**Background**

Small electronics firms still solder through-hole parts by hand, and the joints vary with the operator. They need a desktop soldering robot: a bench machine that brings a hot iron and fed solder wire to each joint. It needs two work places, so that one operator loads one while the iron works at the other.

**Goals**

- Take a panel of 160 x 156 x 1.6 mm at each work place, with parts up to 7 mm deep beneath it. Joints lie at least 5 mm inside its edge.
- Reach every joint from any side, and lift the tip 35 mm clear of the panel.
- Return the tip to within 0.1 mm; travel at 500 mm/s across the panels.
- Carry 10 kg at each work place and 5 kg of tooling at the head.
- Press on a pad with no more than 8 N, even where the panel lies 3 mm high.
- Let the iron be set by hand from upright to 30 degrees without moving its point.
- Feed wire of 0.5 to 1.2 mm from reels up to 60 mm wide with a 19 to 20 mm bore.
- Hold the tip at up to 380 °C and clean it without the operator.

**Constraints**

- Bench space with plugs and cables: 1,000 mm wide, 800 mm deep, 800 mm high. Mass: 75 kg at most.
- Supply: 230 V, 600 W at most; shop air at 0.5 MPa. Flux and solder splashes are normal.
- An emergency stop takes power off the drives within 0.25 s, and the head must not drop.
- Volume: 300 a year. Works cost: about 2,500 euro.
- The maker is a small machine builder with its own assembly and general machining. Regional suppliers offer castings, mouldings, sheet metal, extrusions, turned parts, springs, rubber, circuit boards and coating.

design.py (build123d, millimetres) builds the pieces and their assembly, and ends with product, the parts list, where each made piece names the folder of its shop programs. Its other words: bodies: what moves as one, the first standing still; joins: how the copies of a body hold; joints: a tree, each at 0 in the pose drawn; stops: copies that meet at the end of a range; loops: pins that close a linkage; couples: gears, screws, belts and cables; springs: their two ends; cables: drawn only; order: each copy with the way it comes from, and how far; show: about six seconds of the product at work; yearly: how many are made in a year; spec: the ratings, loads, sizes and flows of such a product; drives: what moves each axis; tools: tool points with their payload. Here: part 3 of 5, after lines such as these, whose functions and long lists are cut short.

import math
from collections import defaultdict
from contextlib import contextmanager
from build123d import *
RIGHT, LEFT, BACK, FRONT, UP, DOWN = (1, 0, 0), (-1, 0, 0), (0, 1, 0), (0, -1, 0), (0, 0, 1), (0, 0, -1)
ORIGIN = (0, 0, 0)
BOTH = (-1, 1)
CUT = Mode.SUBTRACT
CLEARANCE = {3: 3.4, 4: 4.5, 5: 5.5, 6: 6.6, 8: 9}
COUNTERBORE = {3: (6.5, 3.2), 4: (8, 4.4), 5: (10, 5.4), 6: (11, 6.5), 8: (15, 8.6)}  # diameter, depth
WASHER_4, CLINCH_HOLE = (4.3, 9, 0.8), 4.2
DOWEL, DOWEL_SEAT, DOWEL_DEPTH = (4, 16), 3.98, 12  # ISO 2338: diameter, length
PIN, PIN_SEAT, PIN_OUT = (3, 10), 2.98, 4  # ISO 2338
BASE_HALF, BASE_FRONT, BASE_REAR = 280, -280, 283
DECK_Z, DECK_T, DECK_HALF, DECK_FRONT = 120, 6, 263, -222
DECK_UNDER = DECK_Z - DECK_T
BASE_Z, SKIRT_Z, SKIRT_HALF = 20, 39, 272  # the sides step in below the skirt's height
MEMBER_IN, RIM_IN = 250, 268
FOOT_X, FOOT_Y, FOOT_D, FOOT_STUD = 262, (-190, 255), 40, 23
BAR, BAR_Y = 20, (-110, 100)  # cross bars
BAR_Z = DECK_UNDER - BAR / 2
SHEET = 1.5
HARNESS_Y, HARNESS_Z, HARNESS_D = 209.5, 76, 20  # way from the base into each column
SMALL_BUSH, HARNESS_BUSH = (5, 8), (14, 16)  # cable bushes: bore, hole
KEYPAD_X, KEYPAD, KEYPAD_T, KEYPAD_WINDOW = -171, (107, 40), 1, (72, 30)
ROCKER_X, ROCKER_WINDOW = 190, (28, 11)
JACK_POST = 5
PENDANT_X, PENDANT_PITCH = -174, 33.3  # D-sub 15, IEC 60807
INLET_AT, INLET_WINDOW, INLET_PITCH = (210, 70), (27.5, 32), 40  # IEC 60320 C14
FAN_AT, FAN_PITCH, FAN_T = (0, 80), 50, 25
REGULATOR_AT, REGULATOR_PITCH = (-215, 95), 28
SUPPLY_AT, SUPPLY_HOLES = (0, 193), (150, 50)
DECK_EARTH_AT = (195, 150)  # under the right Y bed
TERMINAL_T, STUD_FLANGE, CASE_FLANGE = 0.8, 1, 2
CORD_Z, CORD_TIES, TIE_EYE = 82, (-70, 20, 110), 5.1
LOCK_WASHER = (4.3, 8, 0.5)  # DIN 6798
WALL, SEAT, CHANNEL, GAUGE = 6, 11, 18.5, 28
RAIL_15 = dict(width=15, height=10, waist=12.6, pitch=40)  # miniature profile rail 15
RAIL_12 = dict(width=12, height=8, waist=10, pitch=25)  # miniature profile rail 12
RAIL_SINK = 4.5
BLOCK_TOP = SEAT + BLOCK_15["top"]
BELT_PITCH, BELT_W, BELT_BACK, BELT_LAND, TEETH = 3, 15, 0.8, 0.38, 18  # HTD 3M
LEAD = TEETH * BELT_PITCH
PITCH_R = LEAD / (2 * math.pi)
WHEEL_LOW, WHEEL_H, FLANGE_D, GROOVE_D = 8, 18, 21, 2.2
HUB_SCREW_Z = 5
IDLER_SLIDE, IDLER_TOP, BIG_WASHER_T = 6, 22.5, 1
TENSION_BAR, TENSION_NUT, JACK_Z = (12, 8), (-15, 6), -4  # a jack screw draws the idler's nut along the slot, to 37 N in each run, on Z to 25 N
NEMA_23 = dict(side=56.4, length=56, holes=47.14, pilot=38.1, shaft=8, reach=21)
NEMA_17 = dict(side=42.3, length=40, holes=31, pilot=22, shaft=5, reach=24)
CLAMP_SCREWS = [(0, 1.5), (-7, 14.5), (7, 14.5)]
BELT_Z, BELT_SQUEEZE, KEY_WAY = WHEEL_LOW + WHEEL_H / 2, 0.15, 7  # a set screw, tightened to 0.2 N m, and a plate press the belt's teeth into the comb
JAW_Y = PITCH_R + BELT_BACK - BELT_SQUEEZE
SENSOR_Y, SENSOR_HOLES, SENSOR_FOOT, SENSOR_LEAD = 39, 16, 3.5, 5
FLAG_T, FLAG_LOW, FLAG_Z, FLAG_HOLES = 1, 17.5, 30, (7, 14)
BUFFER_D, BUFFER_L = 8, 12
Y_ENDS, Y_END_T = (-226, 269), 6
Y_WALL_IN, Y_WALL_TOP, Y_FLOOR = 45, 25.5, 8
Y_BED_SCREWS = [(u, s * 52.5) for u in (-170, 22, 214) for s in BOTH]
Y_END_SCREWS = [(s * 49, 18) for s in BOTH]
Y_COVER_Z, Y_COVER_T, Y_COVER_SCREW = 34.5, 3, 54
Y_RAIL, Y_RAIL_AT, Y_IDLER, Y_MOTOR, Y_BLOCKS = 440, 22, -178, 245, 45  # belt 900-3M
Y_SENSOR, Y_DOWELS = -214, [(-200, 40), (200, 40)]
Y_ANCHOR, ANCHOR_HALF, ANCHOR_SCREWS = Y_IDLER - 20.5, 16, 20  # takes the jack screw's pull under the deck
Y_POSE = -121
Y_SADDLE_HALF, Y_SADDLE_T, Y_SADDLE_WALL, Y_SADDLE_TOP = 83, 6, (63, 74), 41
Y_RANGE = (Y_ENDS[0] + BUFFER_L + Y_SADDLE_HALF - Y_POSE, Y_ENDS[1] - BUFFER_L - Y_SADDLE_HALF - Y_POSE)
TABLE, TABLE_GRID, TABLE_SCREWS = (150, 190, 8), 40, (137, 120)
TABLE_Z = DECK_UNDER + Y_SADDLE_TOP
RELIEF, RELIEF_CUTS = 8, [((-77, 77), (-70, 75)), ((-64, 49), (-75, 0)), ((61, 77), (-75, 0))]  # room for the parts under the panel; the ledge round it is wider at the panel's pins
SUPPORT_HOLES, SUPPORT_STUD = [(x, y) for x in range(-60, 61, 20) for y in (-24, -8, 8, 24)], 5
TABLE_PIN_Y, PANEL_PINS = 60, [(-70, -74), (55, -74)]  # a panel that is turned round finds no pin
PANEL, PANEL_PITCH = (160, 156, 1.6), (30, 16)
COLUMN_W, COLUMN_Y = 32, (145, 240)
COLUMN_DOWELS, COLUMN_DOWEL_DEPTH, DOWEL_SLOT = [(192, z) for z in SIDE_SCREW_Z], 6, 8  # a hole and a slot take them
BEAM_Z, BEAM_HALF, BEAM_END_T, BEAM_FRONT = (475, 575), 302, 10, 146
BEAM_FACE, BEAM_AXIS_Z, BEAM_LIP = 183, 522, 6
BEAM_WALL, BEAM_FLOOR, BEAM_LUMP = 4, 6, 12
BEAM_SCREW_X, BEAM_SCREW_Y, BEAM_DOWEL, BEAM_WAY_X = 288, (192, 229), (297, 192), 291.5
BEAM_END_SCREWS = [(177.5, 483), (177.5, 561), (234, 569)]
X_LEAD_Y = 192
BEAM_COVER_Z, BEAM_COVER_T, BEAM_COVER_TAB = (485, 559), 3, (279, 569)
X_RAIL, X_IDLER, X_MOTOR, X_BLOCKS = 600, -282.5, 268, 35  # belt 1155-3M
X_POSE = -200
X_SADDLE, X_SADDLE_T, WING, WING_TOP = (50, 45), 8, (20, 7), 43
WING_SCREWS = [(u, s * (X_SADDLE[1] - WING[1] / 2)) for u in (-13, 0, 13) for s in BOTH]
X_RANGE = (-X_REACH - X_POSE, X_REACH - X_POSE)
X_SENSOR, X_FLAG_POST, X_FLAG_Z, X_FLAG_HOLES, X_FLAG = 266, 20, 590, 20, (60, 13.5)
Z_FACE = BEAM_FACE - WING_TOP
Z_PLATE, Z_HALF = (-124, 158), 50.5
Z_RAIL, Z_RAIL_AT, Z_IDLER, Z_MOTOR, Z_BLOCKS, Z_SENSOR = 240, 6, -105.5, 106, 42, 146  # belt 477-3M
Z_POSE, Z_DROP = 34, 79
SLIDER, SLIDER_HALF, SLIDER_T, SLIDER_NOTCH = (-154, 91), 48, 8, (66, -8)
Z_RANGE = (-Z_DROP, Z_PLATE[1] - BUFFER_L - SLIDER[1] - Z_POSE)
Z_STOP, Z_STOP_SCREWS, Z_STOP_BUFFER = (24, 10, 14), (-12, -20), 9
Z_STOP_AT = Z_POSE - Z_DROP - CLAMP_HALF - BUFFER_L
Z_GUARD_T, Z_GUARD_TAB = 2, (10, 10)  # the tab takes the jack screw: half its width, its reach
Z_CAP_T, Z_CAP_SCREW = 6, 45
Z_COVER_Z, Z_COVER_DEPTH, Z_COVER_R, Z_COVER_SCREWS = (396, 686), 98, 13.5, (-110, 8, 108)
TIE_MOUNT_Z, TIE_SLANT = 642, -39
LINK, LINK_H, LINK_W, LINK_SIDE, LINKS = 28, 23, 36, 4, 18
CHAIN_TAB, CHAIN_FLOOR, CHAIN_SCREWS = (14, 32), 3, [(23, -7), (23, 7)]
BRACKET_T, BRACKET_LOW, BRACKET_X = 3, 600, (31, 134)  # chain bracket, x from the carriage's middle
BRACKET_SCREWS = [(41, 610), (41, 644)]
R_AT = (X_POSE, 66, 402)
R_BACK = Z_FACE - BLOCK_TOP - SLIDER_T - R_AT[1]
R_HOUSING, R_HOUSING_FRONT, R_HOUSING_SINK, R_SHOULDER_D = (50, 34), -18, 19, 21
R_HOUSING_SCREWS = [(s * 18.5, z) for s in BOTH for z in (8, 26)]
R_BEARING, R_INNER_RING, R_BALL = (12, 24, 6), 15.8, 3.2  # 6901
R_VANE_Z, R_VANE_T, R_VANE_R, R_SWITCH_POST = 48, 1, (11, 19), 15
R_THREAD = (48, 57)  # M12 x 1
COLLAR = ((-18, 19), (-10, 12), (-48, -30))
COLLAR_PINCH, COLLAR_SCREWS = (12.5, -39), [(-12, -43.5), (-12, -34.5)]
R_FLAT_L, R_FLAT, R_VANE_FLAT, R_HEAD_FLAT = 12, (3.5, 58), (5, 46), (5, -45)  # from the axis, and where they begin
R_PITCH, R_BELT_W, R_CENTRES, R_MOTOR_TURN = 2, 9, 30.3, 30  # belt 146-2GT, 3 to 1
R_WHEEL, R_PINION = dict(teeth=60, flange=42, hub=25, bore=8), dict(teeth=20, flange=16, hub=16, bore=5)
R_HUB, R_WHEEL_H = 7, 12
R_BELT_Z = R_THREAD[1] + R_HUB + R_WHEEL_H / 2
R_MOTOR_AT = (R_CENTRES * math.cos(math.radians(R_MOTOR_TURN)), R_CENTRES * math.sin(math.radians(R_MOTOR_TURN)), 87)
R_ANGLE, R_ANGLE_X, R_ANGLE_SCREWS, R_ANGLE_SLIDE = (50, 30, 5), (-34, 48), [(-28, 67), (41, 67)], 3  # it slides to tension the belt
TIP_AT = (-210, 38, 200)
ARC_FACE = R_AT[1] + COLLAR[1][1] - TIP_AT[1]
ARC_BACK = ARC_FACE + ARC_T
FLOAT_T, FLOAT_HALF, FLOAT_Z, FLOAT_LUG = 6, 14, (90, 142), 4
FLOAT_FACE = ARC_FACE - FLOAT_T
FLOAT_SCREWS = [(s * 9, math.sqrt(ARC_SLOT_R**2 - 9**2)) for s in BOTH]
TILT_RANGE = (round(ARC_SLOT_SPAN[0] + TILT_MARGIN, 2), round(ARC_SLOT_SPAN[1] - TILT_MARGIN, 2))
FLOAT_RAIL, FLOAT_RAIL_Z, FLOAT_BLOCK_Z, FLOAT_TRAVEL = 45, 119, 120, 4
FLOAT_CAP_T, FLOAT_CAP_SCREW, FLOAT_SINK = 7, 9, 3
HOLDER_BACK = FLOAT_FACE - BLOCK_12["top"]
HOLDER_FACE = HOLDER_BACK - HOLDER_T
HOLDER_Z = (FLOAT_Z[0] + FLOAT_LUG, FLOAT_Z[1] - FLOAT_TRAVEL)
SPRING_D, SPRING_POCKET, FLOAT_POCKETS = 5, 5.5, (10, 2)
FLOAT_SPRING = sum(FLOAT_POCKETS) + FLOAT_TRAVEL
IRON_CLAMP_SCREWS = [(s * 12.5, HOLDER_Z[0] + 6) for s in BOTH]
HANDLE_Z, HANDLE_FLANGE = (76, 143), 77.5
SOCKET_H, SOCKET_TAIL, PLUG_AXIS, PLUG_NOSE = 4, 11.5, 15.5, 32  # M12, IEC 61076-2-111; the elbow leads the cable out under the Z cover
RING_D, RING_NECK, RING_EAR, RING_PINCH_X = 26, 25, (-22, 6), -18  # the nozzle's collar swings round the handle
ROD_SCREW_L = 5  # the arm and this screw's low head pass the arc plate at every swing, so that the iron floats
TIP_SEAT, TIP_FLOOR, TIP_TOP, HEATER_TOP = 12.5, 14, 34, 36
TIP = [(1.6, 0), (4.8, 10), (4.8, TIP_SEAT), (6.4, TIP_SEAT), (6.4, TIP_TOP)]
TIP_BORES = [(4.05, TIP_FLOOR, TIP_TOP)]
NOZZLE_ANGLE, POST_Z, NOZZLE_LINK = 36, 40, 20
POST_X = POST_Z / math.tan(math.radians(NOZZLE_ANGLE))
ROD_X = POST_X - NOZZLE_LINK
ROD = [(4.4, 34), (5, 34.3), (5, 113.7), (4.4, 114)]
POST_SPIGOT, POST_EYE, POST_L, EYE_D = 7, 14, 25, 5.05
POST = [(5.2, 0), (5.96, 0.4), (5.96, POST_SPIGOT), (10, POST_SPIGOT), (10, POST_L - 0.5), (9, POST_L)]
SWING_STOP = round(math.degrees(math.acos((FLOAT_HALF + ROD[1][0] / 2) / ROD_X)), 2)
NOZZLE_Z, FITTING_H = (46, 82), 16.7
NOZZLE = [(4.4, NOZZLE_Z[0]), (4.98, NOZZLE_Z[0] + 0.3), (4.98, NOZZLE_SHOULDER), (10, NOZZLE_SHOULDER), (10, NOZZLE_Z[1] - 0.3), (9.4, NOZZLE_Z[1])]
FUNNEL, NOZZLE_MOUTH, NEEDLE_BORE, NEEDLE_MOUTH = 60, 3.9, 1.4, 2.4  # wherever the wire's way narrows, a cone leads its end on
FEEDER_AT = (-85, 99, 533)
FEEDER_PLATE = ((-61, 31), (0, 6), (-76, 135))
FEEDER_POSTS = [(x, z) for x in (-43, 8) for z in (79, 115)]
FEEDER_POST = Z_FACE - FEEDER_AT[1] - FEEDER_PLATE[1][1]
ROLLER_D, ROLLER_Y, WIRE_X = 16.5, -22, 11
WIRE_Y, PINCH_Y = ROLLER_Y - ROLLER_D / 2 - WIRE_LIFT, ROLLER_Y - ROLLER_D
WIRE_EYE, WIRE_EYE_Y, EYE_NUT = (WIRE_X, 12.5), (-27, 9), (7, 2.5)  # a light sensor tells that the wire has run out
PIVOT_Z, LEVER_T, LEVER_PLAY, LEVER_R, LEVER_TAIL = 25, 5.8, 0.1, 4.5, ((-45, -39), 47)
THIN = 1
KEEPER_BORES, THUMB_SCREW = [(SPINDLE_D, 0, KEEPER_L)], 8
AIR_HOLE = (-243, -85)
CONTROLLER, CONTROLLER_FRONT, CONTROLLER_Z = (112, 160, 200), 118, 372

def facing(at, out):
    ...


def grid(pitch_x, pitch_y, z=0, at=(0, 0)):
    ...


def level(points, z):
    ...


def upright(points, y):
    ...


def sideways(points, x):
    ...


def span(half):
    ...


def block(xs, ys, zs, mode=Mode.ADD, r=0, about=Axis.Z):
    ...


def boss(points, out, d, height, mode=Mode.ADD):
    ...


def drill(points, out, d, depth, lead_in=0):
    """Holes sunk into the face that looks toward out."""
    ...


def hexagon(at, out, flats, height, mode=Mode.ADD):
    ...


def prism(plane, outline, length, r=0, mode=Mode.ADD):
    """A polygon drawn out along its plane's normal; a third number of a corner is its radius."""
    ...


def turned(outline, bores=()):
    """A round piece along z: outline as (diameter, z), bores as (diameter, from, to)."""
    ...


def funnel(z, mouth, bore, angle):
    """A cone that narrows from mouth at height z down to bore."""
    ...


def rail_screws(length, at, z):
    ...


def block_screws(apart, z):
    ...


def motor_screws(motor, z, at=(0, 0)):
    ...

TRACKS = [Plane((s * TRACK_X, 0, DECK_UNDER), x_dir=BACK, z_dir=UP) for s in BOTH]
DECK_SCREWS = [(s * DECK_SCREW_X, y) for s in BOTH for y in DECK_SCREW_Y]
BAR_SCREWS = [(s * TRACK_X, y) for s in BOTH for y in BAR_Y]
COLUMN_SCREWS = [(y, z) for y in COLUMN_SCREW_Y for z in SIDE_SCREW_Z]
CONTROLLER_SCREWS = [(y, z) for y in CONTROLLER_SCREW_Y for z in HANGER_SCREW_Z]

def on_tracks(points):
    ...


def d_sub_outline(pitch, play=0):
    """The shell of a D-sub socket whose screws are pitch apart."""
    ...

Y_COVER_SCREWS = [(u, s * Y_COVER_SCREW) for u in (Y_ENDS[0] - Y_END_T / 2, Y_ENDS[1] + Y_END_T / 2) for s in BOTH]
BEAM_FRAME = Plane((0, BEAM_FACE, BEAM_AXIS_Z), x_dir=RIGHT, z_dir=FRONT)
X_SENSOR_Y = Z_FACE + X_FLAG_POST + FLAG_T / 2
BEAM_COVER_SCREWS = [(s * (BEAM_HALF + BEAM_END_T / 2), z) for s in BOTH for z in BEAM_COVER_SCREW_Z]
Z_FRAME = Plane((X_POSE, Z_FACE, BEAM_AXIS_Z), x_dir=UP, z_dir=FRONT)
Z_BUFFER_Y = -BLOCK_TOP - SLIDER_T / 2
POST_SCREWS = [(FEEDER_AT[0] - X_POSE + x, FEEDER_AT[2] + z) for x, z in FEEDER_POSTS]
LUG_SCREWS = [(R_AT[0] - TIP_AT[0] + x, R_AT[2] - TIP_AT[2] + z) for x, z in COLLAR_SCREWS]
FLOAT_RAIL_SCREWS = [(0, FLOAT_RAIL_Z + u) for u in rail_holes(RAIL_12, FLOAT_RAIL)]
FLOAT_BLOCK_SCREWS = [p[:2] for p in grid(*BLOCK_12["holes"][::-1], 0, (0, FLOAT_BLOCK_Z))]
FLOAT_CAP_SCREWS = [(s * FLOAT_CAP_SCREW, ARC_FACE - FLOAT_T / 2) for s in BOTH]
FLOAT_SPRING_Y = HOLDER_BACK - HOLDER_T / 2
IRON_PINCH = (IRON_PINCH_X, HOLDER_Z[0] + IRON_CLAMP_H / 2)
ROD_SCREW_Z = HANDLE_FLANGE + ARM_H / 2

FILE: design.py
BELT_TOOTH = ((-0.95, BELT_LAND - 0.03), (-0.45, 1.45), (0.45, 1.45), (0.95, BELT_LAND - 0.03))


def make_belt(centres):
    half_turn, count = LEAD / 2, round((2 * centres + LEAD) / BELT_PITCH)

    def along(s, depth):
        """The point s along the pitch line from the top of the idler, and depth inside it."""
        s, r = s % (2 * centres + LEAD), PITCH_R - depth
        side, s = (1, s) if s < centres + half_turn else (-1, s - centres - half_turn)
        angle = max(s - centres, 0) / PITCH_R
        return (centres / 2 + side * (min(s, centres) - centres / 2 + r * math.sin(angle)), side * r * math.cos(angle))

    with BuildPart() as belt:
        with BuildSketch(Plane.XY.offset(WHEEL_LOW + (WHEEL_H - BELT_W) / 2)):
            with Locations((centres / 2, 0)):
                SlotCenterToCenter(centres, 2 * (PITCH_R + BELT_BACK))
            Polygon(*[along(centres + k * BELT_PITCH + u, depth) for k in range(count) for u, depth in BELT_TOOTH][::-1], align=None, mode=CUT)
        extrude(amount=BELT_W)
    return belt.part


def make_r_belt():
    """Its origin is the large pulley's middle; the small one lies along x."""
    large, small = (wheel["teeth"] * R_PITCH / (2 * math.pi) for wheel in (R_WHEEL, R_PINION))
    wrap = math.acos((small - large) / R_CENTRES)  # half of it, on the large pulley
    free = R_CENTRES * math.sin(wrap)
    half, size = large * wrap + free + small * (math.pi - wrap), R_PITCH / BELT_PITCH
    count = round(2 * half / R_PITCH)

    def along(s, depth):
        """The point s along the pitch line from the large pulley's far side, and depth inside it."""
        s = (s + half) % (2 * half) - half
        side, s = math.copysign(1, s), abs(s)
        run = min(max(s - large * wrap, 0), free)
        angle = min(s / large, wrap) + max(s - large * wrap - free, 0) / small
        centre, r = R_CENTRES * run / free, large + (small - large) * run / free - depth
        return (centre - r * math.cos(angle), side * r * math.sin(angle))

    with BuildPart() as belt:
        with BuildSketch(Plane.XY.offset(-R_BELT_W / 2)):
            Circle(large + BELT_BACK * size)
            with Locations((R_CENTRES, 0)):
                Circle(small + BELT_BACK * size)
            Polygon(*[along(s, -BELT_BACK * size) for s in (-large * wrap, -large * wrap - free, large * wrap + free, large * wrap)], align=None)
            Polygon(*[along(2 * half * k / count + u * size, depth * size) for k in range(count) for u, depth in BELT_TOOTH][::-1], align=None, mode=CUT)
        extrude(amount=R_BELT_W)
    return belt.part


def make_wire_sensor():
    with BuildPart() as sensor:
        turned([(4, -WIRE_EYE_Y[1]), (5, 0.5 - WIRE_EYE_Y[1]), (5, -WIRE_EYE_Y[0] - 0.5), (4, -WIRE_EYE_Y[0])])
    return sensor.part


def make_home_switch():
    """Slotted optical switch; the flag passes along its x."""
    with BuildPart() as switch:
        block(span(SENSOR_HOLES / 2 + 3.5), span(3.5), (0, SENSOR_FOOT), r=1.5)
        block(span(3.5), span(5), (0, 11))
        block(span(3.5), span(2), (3.5, 11), CUT)
        drill(grid(SENSOR_HOLES, 0, SENSOR_FOOT), UP, 3.2, SENSOR_FOOT)
    return switch.part


def make_buffer():
    with BuildPart() as buffer:
        turned([(3, -5), (3, 0), (BUFFER_D, 0), (BUFFER_D, BUFFER_L - 1), (BUFFER_D - 2, BUFFER_L)])
    return buffer.part


def make_foot():
    with BuildPart() as foot:
        turned([(FOOT_D - 6, -BASE_Z), (FOOT_D, -4), (FOOT_D, 0), (8, 0), (8, FOOT_STUD)])
    return foot.part


def chain_cheeks(ends, pin, eye):
    """The two side plates of a chain link: at x = pin the inner leaf with its peg, at x = eye the outer leaf."""
    outer, inner, r = LINK_W / 2, LINK_W / 2 - LINK_SIDE, LINK_H / 2
    for s in BOTH:
        block(ends, (s * inner, s * outer), span(r), r=r - 0.01, about=Axis.Y)
        if pin is not None:
            drill([(pin, s * outer, 0)], (0, s, 0), LINK_H + 0.6, LINK_SIDE / 2 + 0.15)
            block((pin, pin + 6.5), (s * outer, s * (outer - LINK_SIDE / 2 - 0.15)), span(r), CUT)
            boss([(pin, s * inner, 0)], (0, s, 0), 6, LINK_SIDE)
        if eye is not None:
            drill([(eye, s * inner, 0)], (0, -s, 0), LINK_H + 0.6, LINK_SIDE / 2 + 0.15)
            block((eye - 6.5, eye), (s * inner, s * (inner + LINK_SIDE / 2 + 0.15)), span(r), CUT)
            drill([(eye, s * outer, 0)], (0, s, 0), 6.2, LINK_SIDE)


def make_chain_link():
    r, inner = LINK_H / 2, LINK_W / 2 - LINK_SIDE
    with BuildPart() as link:
        chain_cheeks((-r, LINK + r), 0, LINK)
        block((6, LINK - 8), span(inner), (r - 2, r))
        block((0.25, LINK - 8), span(inner), (-r, 2 - r))
        block((LINK - 8, LINK - 0.25), span(inner - 0.3), (-r, 2 - r))  # meets the next link, so that the upper run carries itself
    return link.part


def make_chain_end(moving):
    r = LINK_H / 2
    with BuildPart() as end:
        chain_cheeks((-CHAIN_TAB[1], r), 0 if moving else None, None if moving else 0)
        block((-CHAIN_TAB[1], -CHAIN_TAB[0]), span(LINK_W / 2), (-r - 0.2, CHAIN_FLOOR - r - 0.2))
        drill([(-u, v, CHAIN_FLOOR - r - 0.2) for u, v in CHAIN_SCREWS], UP, CLEARANCE[3], CHAIN_FLOOR)
        clamp = (1 - CHAIN_TAB[1], 5 - CHAIN_TAB[1])  # grips the cables
        block(clamp, span(LINK_W / 2 - LINK_SIDE), (-r, 5))
        block(clamp, span(LINK_W / 2 - LINK_SIDE - 0.5), span(2.6), CUT)
    return end.part


def make_soldering_tip():
    with BuildPart() as tip:
        turned(TIP, TIP_BORES)
    return tip.part


def make_heater():
    """Its coil lies inside the iron-clad tip, which it heats directly; the sleeve draws the tip onto the thermocouple in its nose."""
    with BuildPart() as heater:
        turned([(4, TIP_FLOOR), (4, TIP_TOP + 0.3), (6.4, TIP_TOP + 0.3), (6.4, HEATER_TOP)])
    return heater.part


def make_heater_stem():
    """The heater's thin-walled barrel, with its threads; its leads end on the iron's socket."""
    low, plug = HANDLE_Z[0], HANDLE_Z[1] - SOCKET_TAIL
    with BuildPart() as stem:
        turned([(6.4, HEATER_TOP), (6.4, 44), (10, 44), (10, 52), (11, 52), (11, low - 4), (14, low - 4), (14, low), (10, low), (10, low + 10), (8, low + 10), (8, plug)],
               [(5.8, HEATER_TOP, plug - 2)])
    return stem.part


def make_cable_bush(bore, hole):
    with BuildPart() as bush:
        turned([(hole - 0.4, -6), (hole + 0.3, -5), (hole + 0.3, 0), (hole + 3, 0), (hole + 3, 1.5)], [(bore, -6, 1.5)])
    return bush.part


def make_grommet():
    (bore, hole), lip = SMALL_BUSH, 1.5
    with BuildPart() as grommet:
        turned([(hole + 1, -THIN - lip), (hole + 3, -THIN), (hole, -THIN), (hole, 0), (hole + 3, 0), (hole + 1, lip)], [(bore, -THIN - lip, lip)])
    return grommet.part


def make_iron_socket():
    with BuildPart() as socket:
        turned([(12, -SOCKET_TAIL), (14, -9), (16, -8), (16, 0), (19, 0), (19, SOCKET_H)])
        for s in BOTH:  # spanner flats
            block((s * 8.5, s * 10), span(10), (0, SOCKET_H), CUT)
        drill([(0, 0, SOCKET_H)], UP, 12, 9)
    return socket.part


def make_iron_plug():
    with BuildPart() as plug:
        turned([(11, -7), (12, -6.5), (12, 0), (14.5, 0), (14.5, 7), (13, 7.5), (13, PLUG_AXIS + 5.5), (11, PLUG_AXIS + 6.5)])
        boss([(0, 0, PLUG_AXIS)], FRONT, 11, PLUG_NOSE - 10)
        boss([(0, 0, PLUG_AXIS)], FRONT, 8, PLUG_NOSE)
    return plug.part


def make_needle():
    low = NOZZLE_Z[0]
    with BuildPart() as needle:
        turned([(2, 5), (2, low - 18), (4.5, low - 14), (4.5, low), (3, low), (3, low + 5)], [(NEEDLE_BORE, 5, low + 5)])
        funnel(low + 5, NEEDLE_MOUTH, NEEDLE_BORE, FUNNEL)
    return needle.part


def make_tube_fitting():
    with BuildPart() as fitting:
        turned([(4, -4), (5, -3.5), (5, 0), (9.8, 0), (9.8, 14), (8.6, 14.5), (5.9, 14.5), (5.9, 15.6), (8, 15.6), (8, FITTING_H)])
        hexagon(ORIGIN, UP, 10, 4)
        drill([(0, 0, FITTING_H)], UP, 4.2, 15)
        drill([(0, 0, FITTING_H)], UP, 2.5, FITTING_H + 4)
    return fitting.part


def make_cover_knob():
    with BuildPart() as knob:
        turned([(3, -4), (3, 0), (9, 0), (10, 1), (10, 6), (8, 7)])
    return knob.part


def make_thumb_screw():
    with BuildPart() as screw:
        turned([(2.4, -THUMB_SCREW), (3, 0.3 - THUMB_SCREW), (3, 0), (11.4, 0), (12, 0.3), (12, 2.2), (11.4, 2.5)])
    return screw.part


def make_tie_mount(pad, slant=0):
    with BuildPart() as mount:
        with BuildPart(mode=Mode.PRIVATE) as tie:
            block(span(2.5), span(5), (2, 9), r=1.5, about=Axis.X)
            drill([(2.5, 0, TIE_EYE)], RIGHT, 6, 5)
        block(span(pad / 2), span(pad / 2), (0, 2), r=1)
        add(tie.part, rotation=(0, 0, slant))
    return mount.part


def make_board_panel():
    width, depth, t = PANEL
    boards = [((column - 2) * PANEL_PITCH[0] + (row % 2 - 0.5) * PANEL_PITCH[0] / 2, (row - 4) * PANEL_PITCH[1]) for row in range(9) for column in range(5)]
    with BuildPart() as panel:
        with BuildSketch():
            RectangleRounded(width, depth, 4)
            with Locations(*boards):
                RectangleRounded(11, 8, 2, mode=CUT)
            with Locations(*[(x + s * PANEL_PITCH[0] / 3, y + 2 * s) for x, y in boards for s in BOTH if abs(x + s * PANEL_PITCH[0] / 3) < width / 2 - 4]):
                Circle(1.2, mode=CUT)
            with Locations(PANEL_PINS[0]):  # tooling hole and slot
                Circle(PIN[0] / 2 + 0.025, mode=CUT)
            with Locations(PANEL_PINS[1]):
                SlotCenterToCenter(1, PIN[0] + 0.05, mode=CUT)
        extrude(amount=t)
    return panel.part


def make_panel_support():
    with BuildPart() as support:
        hexagon(ORIGIN, UP, 5.5, RELIEF)
        boss([ORIGIN], DOWN, 3, SUPPORT_STUD)
        drill([(0, 0, RELIEF)], UP, 3, 5)
    return support.part


def make_keypad():
    with BuildPart() as keypad:
        block(span(KEYPAD[0] / 2), span(KEYPAD[1] / 2), (0, KEYPAD_T), r=2)
        block(span(KEYPAD_WINDOW[0] / 2 - 1), span(KEYPAD_WINDOW[1] / 2 - 1), (-10, 0), r=1)
    return keypad.part


KEYPAD_DISPLAY, FUNCTION_KEYS = (-31, 6.5), [(x, -9) for x in (-42, -31, -20)]
JOG_KEYS, MODE_KEYS = [(1, 10), (28, 10), (14.5, 3.5), (1, -3), (28, -3), (14.5, -9.5)], [(42, 4), (42, -8)]


def make_tile(width, height, thickness, r):
    """A display window or key."""
    with BuildPart() as tile:
        block(span(width / 2), span(height / 2), (0, thickness), r=r)
    return tile.part


def make_round_key(d, height):
    with BuildPart() as key:
        turned([(d, 0), (d, height - 0.4), (d - 0.8, height)])
    return key.part


def make_push_button():
    with BuildPart() as button:
        turned([(17, -30), (17, -16), (19, -16), (19, 0), (22, 0), (22, 1.2), (20.4, 2)])
        drill([(0, 0, 2)], UP, 15, 1)
        boss([(0, 0, 1)], UP, 14.4, 1.3)
        for x in (-4.75, 4.75):
            block((x - 0.25, x + 0.25), span(1.4), (-37, -30))
    return button.part


def make_panel_nut(thread, flats, height):
    with BuildPart() as nut:
        hexagon(ORIGIN, UP, flats, height)
        drill([ORIGIN], DOWN, thread, height)
    return nut.part


STOP_RING_T = 2


def make_stop_body():
    with BuildPart() as body:
        turned([(20, -40), (20, -13), (22, -13), (22, STOP_RING_T), (29, STOP_RING_T), (29, 9), (27, 10)], [(18.2, 0, 10)])
    return body.part


def make_stop_head():
    with BuildPart() as head:
        turned([(18, 5), (18, 15), (35, 15), (35, 26)])
        fillet(head.edges().group_by(Axis.Z)[-1], 7)
    return head.part


def make_stop_ring():
    with BuildPart() as ring:
        turned([(56, 0), (55, 5), (50, 8)], [(22.3, 0, 8), (42, STOP_RING_T, 8)])
    return ring.part


def make_rocker_housing():
    long, wide = ROCKER_WINDOW[0] / 2, ROCKER_WINDOW[1] / 2
    with BuildPart() as housing:
        block(span(16), span(7.5), (0, 2), r=1)
        block(span(long - 0.1), span(wide - 0.1), (-18, 0))
        prism(Plane.XZ.offset(-3), [(-long - 0.5, -SHEET), (0.2 - long, -8), (long - 0.2, -8), (long + 0.5, -SHEET)], 6)  # snap wedges
        block(span(10.2), span(5.2), (0, 2), CUT)
        for x in (-9, 0, 9):
            block((x - 0.4, x + 0.4), span(3.15), (-27, -18))
    return housing.part


def make_rocker():
    with BuildPart() as rocker:
        prism(Plane.XZ.offset(-5), [(-10, 0), (10, 0), (10, 5.5), (0, 3), (-10, 2.4)], 10)
    return rocker.part


def make_d_sub_socket(pitch):
    with BuildPart() as socket:
        block(span(pitch / 2 + 3), span(6.2), (-SHEET - 3, -SHEET), r=1)
        prism(Plane.XY.offset(-12), d_sub_outline(pitch), 16.5, 2)
        drill(grid(pitch, 0, -SHEET), UP, 3, 3)
        count = round((pitch - 14) / 2.77) + 1
        drill([((k - (n - 1) / 2) * 2.77, y, 4.5) for n, y in ((count, 1.4), (count - 1, -1.4)) for k in range(n)], UP, 1.2, 4)
    return socket.part


def make_pendant_plug():
    half = PENDANT_PITCH / 2 + 3
    side = [(half, JACK_POST), (half, JACK_POST + 5), (half - 6.5, JACK_POST + 5), (half - 6.5, 32), (7, 48)]
    with BuildPart() as plug:
        prism(Plane.XZ.offset(-8), side + [(-x, z) for x, z in side[::-1]], 16, 1)
        boss([(0, 0, 48)], UP, 11, 14)
        drill(grid(PENDANT_PITCH, 0, JACK_POST + 5), UP, 3.2, 5)
    return plug.part


CONTROLLER_HOLES = [(CONTROLLER[0] / 2, y - CONTROLLER_FRONT, z - CONTROLLER_Z) for y, z in CONTROLLER_SCREWS]
CONTROLLER_PLUGS, CONTROLLER_PLUG_L = {"mains": 400, "signal": 470, "iron": 545}, 6


def make_controller():
    width, depth, high = CONTROLLER
    with BuildPart() as case:
        block(span(width / 2), (0, depth), (0, high), r=2, about=Axis.Y)
        for k in range(9):  # vents
            block((-width / 2, 1 - width / 2), (30, depth - 30), (120 + 7 * k, 123 + 7 * k), CUT)
        drill(CONTROLLER_HOLES, RIGHT, 4, 8)
        boss([(0, depth, z - CONTROLLER_Z) for z in CONTROLLER_PLUGS.values()], BACK, 15, CONTROLLER_PLUG_L)
    return case.part


CONTROLLER_DISPLAY, CONTROLLER_KEYS, CONTROLLER_SWITCH, CONTROLLER_FEET = (5, 141), [(x, 101) for x in (-17, 3, 23)], (11, 24), (82, 130)


def make_flanged_box(size, holes, hole_d, ends):
    """The case of a driver or module, with fixing flanges ends long at both ends of x and a row of terminals."""
    long, wide, high = size
    with BuildPart() as case:
        block(span(long / 2), span(wide / 2), (0, CASE_FLANGE))
        block(span(long / 2 - ends), (10 - wide / 2, wide / 2), (CASE_FLANGE, high), r=1)
        block(span(long / 2 - ends - 4), (-wide / 2, 10 - wide / 2), (CASE_FLANGE, high / 2))
        drill(grid(*holes, CASE_FLANGE), UP, hole_d, CASE_FLANGE)
    return case.part


MOTION_BOARD, DRIVER, MODULE, SUPPLY, VALVE = (224, 130, 42), (120, 75, 34), (90, 60, 24), (215, 115, 30), (44, 36, 40)


def make_power_supply():
    long, wide, high = SUPPLY
    with BuildPart() as supply:
        block(span(long / 2), span(wide / 2), (0, high))
        block((long / 2 - 16, long / 2), (8 - wide / 2, wide / 2 - 8), (14, high), CUT)  # terminals
        drill(grid(*SUPPLY_HOLES), DOWN, 4, 4)
    return supply.part


def make_fan():
    with BuildPart() as fan:
        block(span(30), span(30), (0, FAN_T), r=4)
        drill([ORIGIN], DOWN, 57, FAN_T)
        boss([ORIGIN], UP, 31, FAN_T - 1)
        with BuildSketch():
            with PolarLocations(22, 4, 45):
                Rectangle(16, 3)
        extrude(amount=3)
        with PolarLocations(21, 7):
            with Locations(Location((0, 0, 14), (35, 0, 0))):
                Box(13, 16, 1)
        drill(grid(FAN_PITCH, FAN_PITCH), DOWN, 4.3, FAN_T)
    return fan.part


def make_mains_inlet():
    with BuildPart() as inlet:
        block(span(25), span(18), (0, 3), r=3)
        block(span(INLET_WINDOW[0] / 2 - 0.3), span(INLET_WINDOW[1] / 2 - 0.3), (-42, 0), r=2)
        prism(Plane.XY.offset(-12), [(-12, -4), (12, -4), (12, 7), (7, 12), (-7, 12), (-12, 7)], 15, mode=CUT)
        block(span(12), (-14, -7), (2, 3), CUT)  # fuse drawer
        for x, y in ((-7, 2), (0, 6), (7, 2)):
            block((x - 1, x + 1), (y - 2, y + 2), (-12, 0))
        drill(grid(INLET_PITCH, 0, 3), UP, 3.2, 3)
    return inlet.part


def make_regulator():
    with BuildPart() as regulator:
        block(span(20), span(14), (0, 40), r=3)
        boss([(0, -14, 20)], FRONT, 34, 55)  # bowl
        boss([(0, 14, 20)], BACK, 26, 24)  # knob
        boss([(20, 0, 20)], RIGHT, 14, 16)  # 8 mm hose
        boss([ORIGIN], DOWN, 12, 14)
        drill(grid(REGULATOR_PITCH, 0), DOWN, 4, 9)
    return regulator.part


def make_cable_gland():
    with BuildPart() as gland:
        turned([(12, -8), (12, 0), (14.5, 0), (14.5, 17), (10, 21)])
        for z, height in ((0, 4), (8, 8)):
            hexagon((0, 0, z), UP, 15, height)
        drill([(0, 0, 21)], UP, 6.2, 29)
    return gland.part


def make_ring_terminal():
    with BuildPart() as terminal:
        boss([ORIGIN], UP, 8, TERMINAL_T)
        block(span(2), (0, 9), (0, TERMINAL_T))
        boss([(0, 8, 2.2)], BACK, 4.4, 9)
        drill([ORIGIN], DOWN, 4.3, TERMINAL_T)
    return terminal.part

def make_weld_stud():
    with BuildPart() as stud:
        turned([(5.5, 0), (5.5, STUD_FLANGE), (4, STUD_FLANGE), (4, 9.6), (3.2, 10)])
    return stud.part


def make_throttle():
    with BuildPart() as throttle:
        turned([(5, -4), (5, 0), (10, 0), (10, 12), (4, 12), (4, 16), (8, 16), (8, 21)])
        boss([(0, 0, 6.5)], FRONT, 9, 20)
        drill([(0, -20, 6.5)], FRONT, 4, 20)
        drill([(0, 0, -4)], DOWN, 2.5, 11)
    return throttle.part


# Places, joints and order of assembly

places, bodies, screw_sizes = defaultdict(list), defaultdict(list, frame=[]), {}
joins, joints, stops, couples, drives, springs = [], [], [], [], [], []
benches = [[]]  # the steps of the order; a group has a list of its own while it is built
SCREW_STANDARD = {"Cap": "ISO4762", "Button": "ISO7380", "Countersunk": "ISO10642", "Set": "ISO4026"}


def numbers(vector):
    return [round(v, 4) for v in vector]


class Unit:
    """Places pieces of one body in one frame, and notes the way in which each goes on."""

    def __init__(self, body, frame=ORIGIN):
        self.body, self.frame = body, Location(frame)

    def moved(self, by=ORIGIN, body=None):
        return Unit(body or self.body, self.frame * Location(by))

    def point(self, at):
        return numbers((self.frame * Pos(at)).position)

    def way(self, way):
        return numbers((self.frame * Pos(way)).position - self.frame.position)

    def place(self, name, *where):
        first = len(places[name]) + 1
        places[name] += [self.frame * Location(w) for w in where or [ORIGIN]]
        copies = [f"{name}-{k}" for k in range(first, len(places[name]) + 1)]
        bodies[self.body] += copies
        return copies

    def step(self, copies, way, travel):
        benches[-1].append({"put": copies, "from": self.way(way), "travel": travel})
        return copies[0] if len(copies) == 1 else copies

    def put(self, name, way, travel, *where):
        return self.step(self.place(name, *where), way, travel)

    def put_on(self, name, points, out, travel):
        """Round pieces that stand on a face and look toward out."""
        return self.put(name, out, travel, *[facing(p, out) for p in points])

    def screws(self, kind, m, length, points, out, travel=None, locked=False):
        name = f"{kind} screw M{m}x{length}" + (", thread lock" if locked or kind == "Set" else "")
        screw_sizes[name] = f"{SCREW_STANDARD[kind]} M{m}x{length}"
        return self.put_on(name, points, out, travel or length + 10)

    @contextmanager
    def group(self, name, way, travel):
        benches.append([])
        yield
        steps = benches.pop()
        benches[0].append({"group": name, "steps": steps})
        self.step([f"@{name}"], way, travel)

    def joint(self, name, kind, moves, at, axis, **more):
        joints.append({"name": name, "type": kind, "on": self.body, "moves": moves, "at": self.point(at), "axis": self.way(axis), **more})


def join(how, piece, *others):
    joins.extend([other, piece, how] for other in others)


def stop(joint, ends, *pairs):
    stops.extend({"joint": joint, "at": at, "between": list(pair)} for at, pair in zip(ends, pairs))


def belt_drive(axis, wall, body, travel, rail, rail_at, idler, motor, pose, apart, speed=600, force=(90, 130), **more):
    """Motor, rails, idler, belt and clamp of a linear axis; gives the unit that moves and its clamp."""
    rotor = wall.moved((motor, 0, 0), f"{axis} rotor")
    wheel = wall.moved(Pos(idler, 0, 0) * Rot(Z=-360 * ((motor - idler) % BELT_PITCH) / LEAD), f"{axis} idler")
    slide, kind = wall.moved((pose, 0, 0), body), "Z motor" if axis == "Z" else "Axis motor"
    with wall.group(f"{axis} motor", DOWN, 70):
        motor_parts = wall.step(wall.place(kind, (motor, 0, 0)) + rotor.place(f"{kind} shaft"), UP, 10)
        pulley = rotor.put("Pulley", UP, 30)
        rotor.screws("Set", 3, 4, [(0, NEMA_23["shaft"] / 2 + 3.5, HUB_SCREW_Z)], BACK)
        rotor.screws("Set", 3, 4, [(NEMA_23["shaft"] / 2 + 4, 0, HUB_SCREW_Z)], RIGHT)
    wall.screws("Cap", 5, 10, motor_screws(NEMA_23, -5, (motor, 0)), DOWN, 70)
    wall.put("Large washer", UP, 30, (idler, 0, WALL))
    _, idler_wheel = wall.step(wall.place("Idler core", (idler, 0, 0)) + wheel.place("Idler wheel"), UP, 30)
    wall.put("Idler nut", LEFT, 40, (idler, 0, 0))
    wall.screws("Button", 5, 30, [(idler, 0, IDLER_TOP)], UP)
    belt, = wall.place(f"{axis[0]} belt", (idler, 0, 0))
    benches[-1].append({"put": [belt], "in_place": "wound"})  # endless: laid over the flanges while the idler is slack
    clamp = slide.put("Belt clamp", UP, 30)
    slide.put("Belt jaw", RIGHT, 25)
    slide.screws("Set", 4, 6, [(0, JAW_Y + SHEET + 6, BELT_Z)], BACK)
    wall.put(f"{axis[0]} rail", UP, 40, *grid(0, 2 * GAUGE, SEAT, (rail_at, 0)))
    wall.screws("Cap", 3, 10, rail_screws(rail, rail_at, SEAT + RAIL_15["height"] - RAIL_SINK), UP)
    for s in BOTH:
        slide.put("Guide block", (s, 0, 0), rail / 2 + s * (rail_at - pose) - apart + 30, *grid(0, 2 * GAUGE, SEAT, (s * apart, 0)))
    wall.joint(axis, "slide", body, (pose, GAUGE, SEAT + RAIL_15["height"]), RIGHT, range=list(travel), **more)
    wall.joint(rotor.body, "hinge", rotor.body, (motor, 0, 0), UP)
    wall.joint(wheel.body, "hinge", wheel.body, (idler, 0, WHEEL_LOW + WHEEL_H / 2), UP)
    couples.append({"follows": rotor.body, "drive": axis, "ratio": -360 / LEAD, "between": [pulley, clamp], "belt": belt})
    couples.append({"follows": wheel.body, "drive": rotor.body, "between": [idler_wheel, pulley], "belt": belt})
    # The stepper gives these forces to about 300 mm/s, and about half at 600
    drives.append({"joint": axis, "by": motor_parts, "rated": force[0], "peak": force[1], "speed": speed, "brake": axis == "Z"})
    return slide, clamp


def screw_saddle(slide, apart, thickness):
    seat = BLOCK_TOP + thickness - COUNTERBORE[3][1]
    slide.screws("Cap", 3, thickness, block_screws(apart, seat), UP)
    slide.screws("Cap", 3, 10, level(CLAMP_SCREWS, seat), UP)


def fit_switch(unit, at):
    seat = unit.moved(at)
    seat.put("Home switch", UP, 30)
    seat.screws("Button", 3, 8, grid(SENSOR_HOLES, 0, SENSOR_FOOT), UP)


def fit_flag(unit, at):
    seat = unit.moved(at)
    seat.put("Home flag", RIGHT, 15)
    seat.screws("Cap", 3, 6, [(FLAG_T, -v, FLAG_Z) for v in FLAG_HOLES], RIGHT)


def fit_earth(seat, last):
    """A ring terminal on a toothed washer, on metal that is kept free of paint."""
    for name, z in (("Toothed lock washer", 0), ("Earth terminal", LOCK_WASHER[2]), (last, LOCK_WASHER[2] + TERMINAL_T)):
        seat.put(name, UP, 15, (0, 0, z))


def fit_bearing(name, outer, inner, way):
    """Gives the outer and the inner ring."""
    return outer.step(outer.place(f"{name} outer ring") + inner.place(f"{name} inner ring"), way, 20)


base = Unit("frame")

# Base frame
base.put("Cross bar", UP, 10, *[(0, y, BAR_Z) for y in BAR_Y])
for side, name in zip(BOTH, ("Left member", "Right member")):
    member = base.put(name, (side, 0, 0), 30)
    base.screws("Cap", 6, 40, [(side * (BASE_HALF - COUNTERBORE[6][1]), y, BAR_Z) for y in BAR_Y], (side, 0, 0))
    join("press", member, *base.put_on("Dowel", sideways(COLUMN_DOWELS, side * (BASE_HALF - DOWEL_DEPTH)), (side, 0, 0), 20))
join("glue", member, *base.put("Tie mount", LEFT, 15, *[Plane((MEMBER_IN, y, CORD_Z), x_dir=BACK, z_dir=LEFT) for y in CORD_TIES]))
deck = base.put("Deck", UP, 30)
join("press", deck, *base.put("Dowel", UP, 20, *on_tracks(level(Y_DOWELS, SEAT - DOWEL[1]))))
join("press", deck, *base.put_on("Cable bush", on_tracks([(Y_SENSOR, -SENSOR_Y, 0)]), DOWN, 10), base.put_on("Cable bush", [(*AIR_HOLE, DECK_Z)], UP, 10))
base.screws("Countersunk", 4, 12, level(DECK_SCREWS, DECK_Z), UP)
base.screws("Cap", 5, 25, level(BAR_SCREWS, DECK_UNDER - BAR), DOWN)
deck_earth = Unit("frame", Plane((*DECK_EARTH_AT, DECK_UNDER), x_dir=LEFT, z_dir=DOWN))
fit_earth(deck_earth, "Toothed lock washer")
deck_earth.screws("Cap", 4, 6, [(0, 0, TERMINAL_T + 2 * LOCK_WASHER[2])], UP)

# Y units
tables = []
for axis, plane, body in zip(("Y1", "Y2"), TRACKS, ("left table", "right table")):
    track = Unit("frame", plane)
    track.put("Y bed", UP, 40)
    track.screws("Cap", 5, 20, level(Y_BED_SCREWS, Y_WALL_TOP - COUNTERBORE[5][1]), UP)
    slide, _ = belt_drive(axis, track, body, Y_RANGE, Y_RAIL, Y_RAIL_AT, Y_IDLER, Y_MOTOR, Y_POSE, Y_BLOCKS)
    anchor = track.moved((Y_ANCHOR, 0, 0))
    anchor.put("Jack anchor", DOWN, 20)
    anchor.screws("Cap", 4, 16, grid(0, ANCHOR_SCREWS, -TENSION_BAR[0], (-TENSION_BAR[1] / 2, 0)), DOWN)
    anchor.screws("Cap", 3, 20, [(-TENSION_BAR[1], 0, JACK_Z)], LEFT)
    fit_switch(track, (Y_SENSOR, -SENSOR_Y, SEAT))
    saddle = slide.put("Y saddle", UP, 30)
    screw_saddle(slide, Y_BLOCKS, Y_SADDLE_T)
    fit_flag(slide, Pos(-Y_SADDLE_HALF, -SENSOR_Y, 0) * Rot(Z=180))
    buffers = []
    for end, turn in zip(Y_ENDS, (180, 0)):
        seat = track.moved(Pos(end, 0, 0) * Rot(Z=turn))
        with seat.group(f"{axis} end {len(buffers) + 1}", RIGHT, 30):
            end_plate = seat.put("Y end plate", UP, 10)
            buffers.append(seat.put("Buffer pad", LEFT, 15, (-BUFFER_L / 2, 0, FLAG_Z)))
            join("glue", end_plate, buffers[-1])
        seat.screws("Button", 4, 16, sideways(Y_END_SCREWS, Y_END_T), RIGHT)
    stop(axis, Y_RANGE, *[(saddle, buffer) for buffer in buffers])
    track.put("Y cover", UP, 30)
    track.screws("Button", 3, 8, level(Y_COVER_SCREWS, Y_COVER_Z + Y_COVER_T), UP)
    table = Unit(body, (plane.origin.X, Y_POSE, TABLE_Z))
    with table.group(f"{axis} table", UP, 30):
        join("press", table.put("Table", UP, 10), *table.put("Locating pin", UP, 15, *grid(0, 2 * TABLE_PIN_Y, TABLE[2] + PIN_OUT - PIN[1])))
    table.screws("Cap", 4, 12, grid(*TABLE_SCREWS, TABLE[2] - COUNTERBORE[4][1]), UP)
    tables.append(table)

# Bridge and X unit
for side, name in zip(BOTH, ("Left column", "Right column")):
    with base.group(name.lower(), (side, 0, 0), 30):
        column = base.put(name, UP, 10)
        join("press", column, base.put_on("Harness bush", [(side * BASE_HALF, HARNESS_Y, HARNESS_Z)], (-side, 0, 0), 10))
    base.screws("Cap", 8, 40, sideways(COLUMN_SCREWS, side * (BASE_HALF + COLUMN_W - COUNTERBORE[8][1])), (side, 0, 0))
    join("press", column, base.put("Dowel", UP, 20, (side * BEAM_DOWEL[0], BEAM_DOWEL[1], BEAM_Z[0] - DOWEL_DEPTH)))
bridge = Unit("frame", BEAM_FRAME)
with base.group("beam", UP, 30):
    beam = bridge.put("Beam", BACK, 10)
    join("press", beam, *base.put("Harness bush", UP, 10, *grid(2 * BEAM_WAY_X, 0, BEAM_Z[0] + BEAM_FLOOR, (0, HARNESS_Y))),
         *base.put("Cable bush", UP, 10, *grid(2 * X_SENSOR, 0, BEAM_Z[1], (0, X_LEAD_Y))))
base.screws("Cap", 6, 20, [(s * BEAM_SCREW_X, y, BEAM_Z[0] + BEAM_FLOOR) for s in BOTH for y in BEAM_SCREW_Y], UP, 120)
carriage, _ = belt_drive("X", bridge, "carriage", X_RANGE, X_RAIL, 0, X_IDLER, X_MOTOR, X_POSE, X_BLOCKS)
saddle = carriage.put("X saddle", UP, 40)
screw_saddle(carriage, X_BLOCKS, X_SADDLE_T)
buffers = []
for side, x in zip(BOTH, (-BEAM_HALF - BEAM_END_T, BEAM_HALF)):
    with base.group(f"beam end {len(buffers) + 1}", (side, 0, 0), 30):
        end_plate = base.put("Beam end plate", UP, 10, (x, 0, 0))
        buffers.append(bridge.put("Buffer pad", (-side, 0, 0), 15, (side * (BEAM_HALF - BUFFER_L / 2), 0, BLOCK_TOP + X_SADDLE_T / 2)))
        join("glue", end_plate, buffers[-1])
    base.screws("Button", 4, 16, sideways(BEAM_END_SCREWS, side * (BEAM_HALF + BEAM_END_T)), (side, 0, 0))
    fit_switch(base, (side * X_SENSOR, X_SENSOR_Y, BEAM_Z[1]))
bridge.screws("Cap", 3, 20, [(-BEAM_HALF - BEAM_END_T, 0, JACK_Z)], LEFT)
stop("X", X_RANGE, *[(saddle, buffer) for buffer in buffers])
base.put("Beam cover", FRONT, 30, (0, BEAM_FRONT, 0))
base.screws("Button", 3, 8, upright(BEAM_COVER_SCREWS, BEAM_FRONT - BEAM_COVER_T), FRONT)

# Z unit
z_wall = Unit("carriage", Z_FRAME)
z_box = Unit("carriage", (X_POSE, Z_FACE, BEAM_AXIS_Z))
z_wall.put("Z back plate", UP, 30)
z_wall.screws("Button", 4, 16, [(v, u, WALL) for u, v in WING_SCREWS], UP)
z_wall.put_on("Flag standoff", grid(0, X_FLAG_HOLES, 0, (X_FLAG_Z - BEAM_AXIS_Z, 0)), DOWN, 15)
x_flag = Unit("carriage", (X_POSE, Z_FACE + X_FLAG_POST, X_FLAG_Z))
x_flag.put("X flag", BACK, 10)
x_flag.screws("Cap", 3, 6, grid(X_FLAG_HOLES, 0, 0, (0, FLAG_T)), BACK)
z_stop = z_wall.moved((Z_STOP_AT, 0, WALL))
with z_stop.group("Z stop", UP, 20):
    z_stop.put("Z stop", UP, 10)
    bumper = z_stop.put_on("Buffer", [(0, 0, Z_STOP_BUFFER)], RIGHT, 15)
z_stop.screws("Cap", 4, 20, [(u, 0, Z_STOP[2]) for u in Z_STOP_SCREWS], UP)
slider, clamp = belt_drive("Z", z_wall, "slider", Z_RANGE, Z_RAIL, Z_RAIL_AT, Z_IDLER, Z_MOTOR, Z_POSE, Z_BLOCKS, speed=300, force=(140, 170),
                           after={"X": -TIP_AT[0]})  # the whole stroke is free between the tracks
z_box.put("Z guard", DOWN, 10, (0, 0, Z_PLATE[0]))
z_box.screws("Countersunk", 3, 8, grid(2 * Z_CAP_SCREW, 0, Z_PLATE[0] - Z_GUARD_T, (0, -SEAT / 2)), DOWN)
z_wall.screws("Button", 3, 12, [(Z_PLATE[0] - Z_GUARD_T, 0, JACK_Z)], LEFT)
fit_switch(z_wall, (Z_SENSOR, SENSOR_Y, SEAT))
saddle = slider.put("Z slider", UP, 30)
screw_saddle(slider, Z_BLOCKS, SLIDER_T)
fit_flag(slider, (SLIDER[1], SENSOR_Y, 0))

# R unit
r_unit, r_shaft = Unit("slider", R_AT), Unit("head", R_AT)
switch_seat = r_unit.moved(Plane((0, R_BACK, R_VANE_Z + R_VANE_T / 2), x_dir=RIGHT, z_dir=FRONT))
switch_seat.put_on("Switch standoff", grid(SENSOR_HOLES, 0), UP, 15)
fit_switch(switch_seat, (0, 0, R_SWITCH_POST))
SMALL_FLAT = NEMA_17["shaft"] / 2 - 0.5


def fit_r_pulley(unit, name, bore):
    """One set screw bears on the shaft's flat, the other on its round."""
    pulley = unit.put(name, UP, 30)
    length = 6 if bore > NEMA_17["shaft"] else 5
    unit.screws("Set", 3, length, [(0, bore / 2 - 0.5 + length, R_HUB / 2)], BACK)
    unit.screws("Set", 3, length, [(bore / 2 + length, 0, R_HUB / 2)], RIGHT)
    return pulley


with r_unit.group("R spindle", FRONT, 60):
    housing = r_unit.put("R housing", UP, 10)
    with r_shaft.group("R shaft", DOWN, 80):
        shaft = r_shaft.put("R shaft", UP, 10)
        _, lower = r_unit.step(r_unit.place("R bearing outer ring") + r_shaft.place("R bearing inner ring"), UP, 80)
        r_shaft.put("R spacer", UP, 70)
        r_unit.put("Wave washer", UP, 70, (0, 0, R_BEARING[2]))
    seat = (0, 0, R_HOUSING[1] - R_BEARING[2])
    outer, upper = r_unit.step(r_unit.place("R bearing outer ring", seat) + r_shaft.place("R bearing inner ring", seat), UP, 50)
    join("press", housing, outer)
    join("press", shaft, lower, upper)
    r_shaft.put("R sleeve", UP, 40)
    r_shaft.put("R vane", UP, 30, (0, 0, R_VANE_Z))
    r_shaft.put("Thin nut M12, thread lock", UP, 30, (0, 0, R_VANE_Z + R_VANE_T))
    r_wheel = fit_r_pulley(r_shaft.moved(Pos(0, 0, R_THREAD[1]) * Rot(Z=180)), "R pulley", R_WHEEL["bore"])
r_unit.screws("Cap", 4, 45, upright(R_HOUSING_SCREWS, R_HOUSING_FRONT + R_HOUSING_SINK), FRONT, 70)
R_MOTOR_SEAT = Plane(R_MOTOR_AT, x_dir=LEFT, z_dir=DOWN)
r_rotor = r_unit.moved(Location(R_MOTOR_SEAT) * Rot(Z=-R_MOTOR_TURN - 180 / R_PINION["teeth"]), "R rotor")
with r_unit.group("R motor", UP, 160):
    motor_parts = r_unit.step(r_unit.place("Small motor", R_MOTOR_SEAT) + r_rotor.place("Small motor shaft"), UP, 10)
    r_pinion = fit_r_pulley(r_rotor.moved((0, 0, R_MOTOR_AT[2] - R_BELT_Z - R_WHEEL_H / 2 - R_HUB)), "R pinion", R_PINION["bore"])
    r_unit.put("R motor angle", DOWN, 30, (0, 0, R_MOTOR_AT[2]))
    r_unit.screws("Cap", 3, 8, motor_screws(NEMA_17, R_MOTOR_AT[2] - R_ANGLE[2], R_MOTOR_AT), DOWN)
r_belt, = r_unit.place("R belt", Pos(0, 0, R_BELT_Z) * Rot(Z=R_MOTOR_TURN))
benches[-1].append({"put": [r_belt], "in_place": "wound"})  # endless: laid over the flanges while the motor is slack
r_unit.put_on("Washer M4", upright(R_ANGLE_SCREWS, R_BACK - R_ANGLE[2]), FRONT, 60)
r_unit.screws("Cap", 4, 12, upright(R_ANGLE_SCREWS, R_BACK - R_ANGLE[2] - WASHER_4[2]), FRONT, 60)
r_unit.joint("R", "hinge", "head", ORIGIN, UP, range=[-180, 180], after={"Z": 18})  # lifted over the cleaner
r_unit.joint("R rotor", "hinge", "R rotor", R_MOTOR_AT, UP)
couples.append({"follows": "R rotor", "drive": "R", "between": [r_pinion, r_wheel], "belt": r_belt})
drives.append({"joint": "R", "by": motor_parts, "rated": 0.8, "peak": 1.1, "speed": 800})
with z_box.group("Z cap", UP, 30):
    z_box.put("Z cap", UP, 10, (0, 0, Z_PLATE[1]))
    buffer = z_box.put_on("Buffer", [(0, Z_BUFFER_Y, Z_PLATE[1])], DOWN, 15)
z_box.screws("Cap", 3, 8, grid(2 * Z_CAP_SCREW, 0, Z_PLATE[1] + Z_CAP_T - COUNTERBORE[3][1], (0, -SEAT / 2)), UP)
stop("Z", Z_RANGE, (clamp, bumper), (saddle, buffer))
z_cover = z_box.put("Z cover", FRONT, 110)
for side in BOTH:
    z_box.screws("Button", 3, 6, [(side * (Z_HALF + SHEET), -SEAT / 2, u) for u in Z_COVER_SCREWS], (side, 0, 0))
TIE_MOUNT = Plane((0, -Z_COVER_DEPTH, TIE_MOUNT_Z - BEAM_AXIS_Z), x_dir=RIGHT, z_dir=FRONT)
join("glue", z_cover, z_box.put("Large tie mount", FRONT, 15, TIE_MOUNT))

# Soldering head
head, setter, iron, holder, feed_end = (Unit(body, TIP_AT) for body in ("head", "setter", "iron", "nozzle holder", "nozzle"))
nozzle = feed_end.moved(Rot(Y=90 - NOZZLE_ANGLE))
NOZZLE_WAY = (math.cos(math.radians(NOZZLE_ANGLE)), 0, math.sin(math.radians(NOZZLE_ANGLE)))
with head.group("head", DOWN, 25):
    arc_plate = head.put("Arc plate", UP, 10)
    float_base = setter.put("Float base", FRONT, 20)
    tilt_washers = setter.put_on("Washer M4", upright(FLOAT_SCREWS, ARC_BACK), BACK, 10)
    tilt_screws = setter.screws("Cap", 4, 14, upright(FLOAT_SCREWS, ARC_BACK + WASHER_4[2]), BACK)
    setter.put("Float rail", FRONT, 30, Plane((0, FLOAT_FACE, FLOAT_RAIL_Z), x_dir=UP, z_dir=FRONT))
    setter.screws("Cap", 3, 8, upright(FLOAT_RAIL_SCREWS, FLOAT_FACE - RAIL_12["height"] + RAIL_SINK), FRONT)
    iron.put("Float block", UP, 50, Plane((0, FLOAT_FACE, FLOAT_BLOCK_Z), x_dir=UP, z_dir=FRONT))
    with iron.group("iron holder", FRONT, 30):
        float_plate = iron.put("Float plate", UP, 10)
        iron_clamp = iron.put("Iron clamp", FRONT, 20)
        iron.screws("Cap", 3, 10, upright(IRON_CLAMP_SCREWS, HOLDER_BACK - COUNTERBORE[3][1]), BACK)
    iron.screws("Cap", 3, 8, upright(FLOAT_BLOCK_SCREWS, HOLDER_FACE + FLOAT_SINK), FRONT)
    seat = HOLDER_Z[1] - FLOAT_POCKETS[0]
    springs.append({"copy": iron.put("Float spring", UP, 30, (0, FLOAT_SPRING_Y, seat)),
                    "from": ["iron", iron.point((0, FLOAT_SPRING_Y, seat))], "to": ["setter", setter.point((0, FLOAT_SPRING_Y, seat + FLOAT_SPRING))]})
    float_cap = setter.put("Float cap", UP, 15, (0, 0, FLOAT_Z[1]))
    setter.screws("Cap", 3, 12, level(FLOAT_CAP_SCREWS, FLOAT_Z[1] + FLOAT_CAP_T), UP)
    with iron.group("iron", DOWN, 60):
        handle = iron.put("Iron handle", UP, 10)
        iron.step(iron.place("Heater") + iron.place("Heater stem"), DOWN, 70)
        iron.put("Soldering tip", DOWN, 30)
        iron.put("Tip sleeve", DOWN, 60)
        iron.put("Iron socket", UP, 15, (0, 0, HANDLE_Z[1]))
        nozzle_collar = holder.put("Nozzle collar", UP, 80)
    iron.screws("Cap", 4, 20, upright([IRON_PINCH], COUNTERBORE[4][1] - HOLDER_FACE), FRONT)
    join("clamp", iron_clamp, handle)
    holder.screws("Cap", 3, 12, [(RING_PINCH_X, -RING_EAR[1], ROD_SCREW_Z)], FRONT)
    rod = holder.put("Nozzle rod", DOWN, 40, (ROD_X, 0, 0))
    holder.screws("Button", 3, ROD_SCREW_L, [(ROD_X + ROD[1][0] / 2 + ROD_SCREW_L, 0, ROD_SCREW_Z)], RIGHT)
    with holder.group("nozzle holder", DOWN, 30):
        holder.put("Nozzle link", UP, 10, (POST_X - NOZZLE_LINK / 2, POST_EYE - POST_SPIGOT, POST_Z))
        _, post = holder.put("Swivel post", FRONT, 15, *[Plane((x, POST_EYE, POST_Z), x_dir=eye, z_dir=FRONT) for x, eye in ((ROD_X, UP), (POST_X, NOZZLE_WAY))])
        holder.screws("Cap", 3, 8, [(x, POST_EYE - POST_SPIGOT / 2, POST_Z + POST[1][0] / 2 + 8) for x in (ROD_X, POST_X)], UP)
    holder.screws("Cap", 3, 10, [(ROD_X, -ROD[1][0] / 2 - 10, POST_Z)], FRONT)
    with nozzle.group("nozzle", UP, 90):
        wire_nozzle = nozzle.put("Wire nozzle", UP, 10)
        nozzle.put("Needle", DOWN, 15)
        nozzle.put("Tube fitting", UP, 15, (0, 0, NOZZLE_Z[1]))
    nozzle_screw = holder.screws("Cap", 3, 10, [(POST_X, -NOZZLE[1][0] / 2 - 10, POST_Z)], FRONT)
    collar = r_shaft.put("Shaft clamp", UP, 25)
    head.screws("Cap", 4, 16, upright(LUG_SCREWS, ARC_BACK), BACK)
r_shaft.screws("Set", 3, 5, [(0, -R_HEAD_FLAT[0] - 5, COLLAR_PINCH[1])], FRONT)
r_shaft.screws("Cap", 4, 16, upright([COLLAR_PINCH], COLLAR[1][0] + COUNTERBORE[4][1]), FRONT)
join("clamp", collar, shaft)
iron_plug = iron.moved((0, 0, HANDLE_Z[1] + SOCKET_H))
iron_plug.put("Iron plug", UP, 12)
# Set by hand: the nozzle swings round the iron, to its front or far side before the iron is tilted about its tip, and draws back for a change of tip.
SWING_RANGE = (round(-180 - SWING_STOP, 2), SWING_STOP)
iron.joint("swing", "hinge", "nozzle holder", (0, 0, ROD_SCREW_Z), UP, range=list(SWING_RANGE), holds_by=[nozzle_collar, handle], after={"Z": 18})
stop("swing", SWING_RANGE, (rod, float_base), (rod, float_base))
holder.joint("draw back", "slide", "nozzle", (POST_X, 0, POST_Z), NOZZLE_WAY, range=[0, 70], comes_out=True, holds_by=[nozzle_screw, wire_nozzle])
stop("draw back", (0,), (wire_nozzle, post))
head.joint("tilt", "hinge", "setter", (0, ARC_FACE, 0), BACK, range=list(TILT_RANGE), holds_by=[tilt_washers[0], arc_plate], after={"swing": -90})
stop("tilt", TILT_RANGE, *[(screw, arc_plate) for screw in tilt_screws])
setter.joint("float", "slide", "iron", (0, FLOAT_FACE - RAIL_12["height"], FLOAT_BLOCK_Z), UP, range=[0, FLOAT_TRAVEL])
stop("float", (0, FLOAT_TRAVEL), (float_plate, float_base), (float_plate, float_cap))

# Wire feeder
bracket, feeder = Unit("carriage", (X_POSE, 0, 0)), Unit("carriage", FEEDER_AT)
FEEDER_BACK = FEEDER_PLATE[1][1]
with bracket.group("chain bracket", BACK, 15):
    bracket.put("Chain bracket", UP, 10)
    feeder.put_on("Feeder post", upright(FEEDER_POSTS, FEEDER_BACK + FEEDER_POST), FRONT, 10)
    bracket.screws("Button", 4, 10, upright(POST_SCREWS, Z_FACE + BRACKET_T), BACK)
bracket.put_on("Toothed lock washer", upright(BRACKET_SCREWS, Z_FACE + BRACKET_T), BACK, 10)
bracket.screws("Cap", 4, 12, upright(BRACKET_SCREWS, Z_FACE + BRACKET_T + LOCK_WASHER[2]), BACK)
roller = feeder.moved(Plane((0, ROLLER_Y, 0), x_dir=UP, z_dir=RIGHT), "feed roller")
lever = feeder.moved((LEVER_PLAY, 0, 0), "pinch lever")
pinch = lever.moved(facing((0, PINCH_Y, 0), RIGHT), "pinch roller")
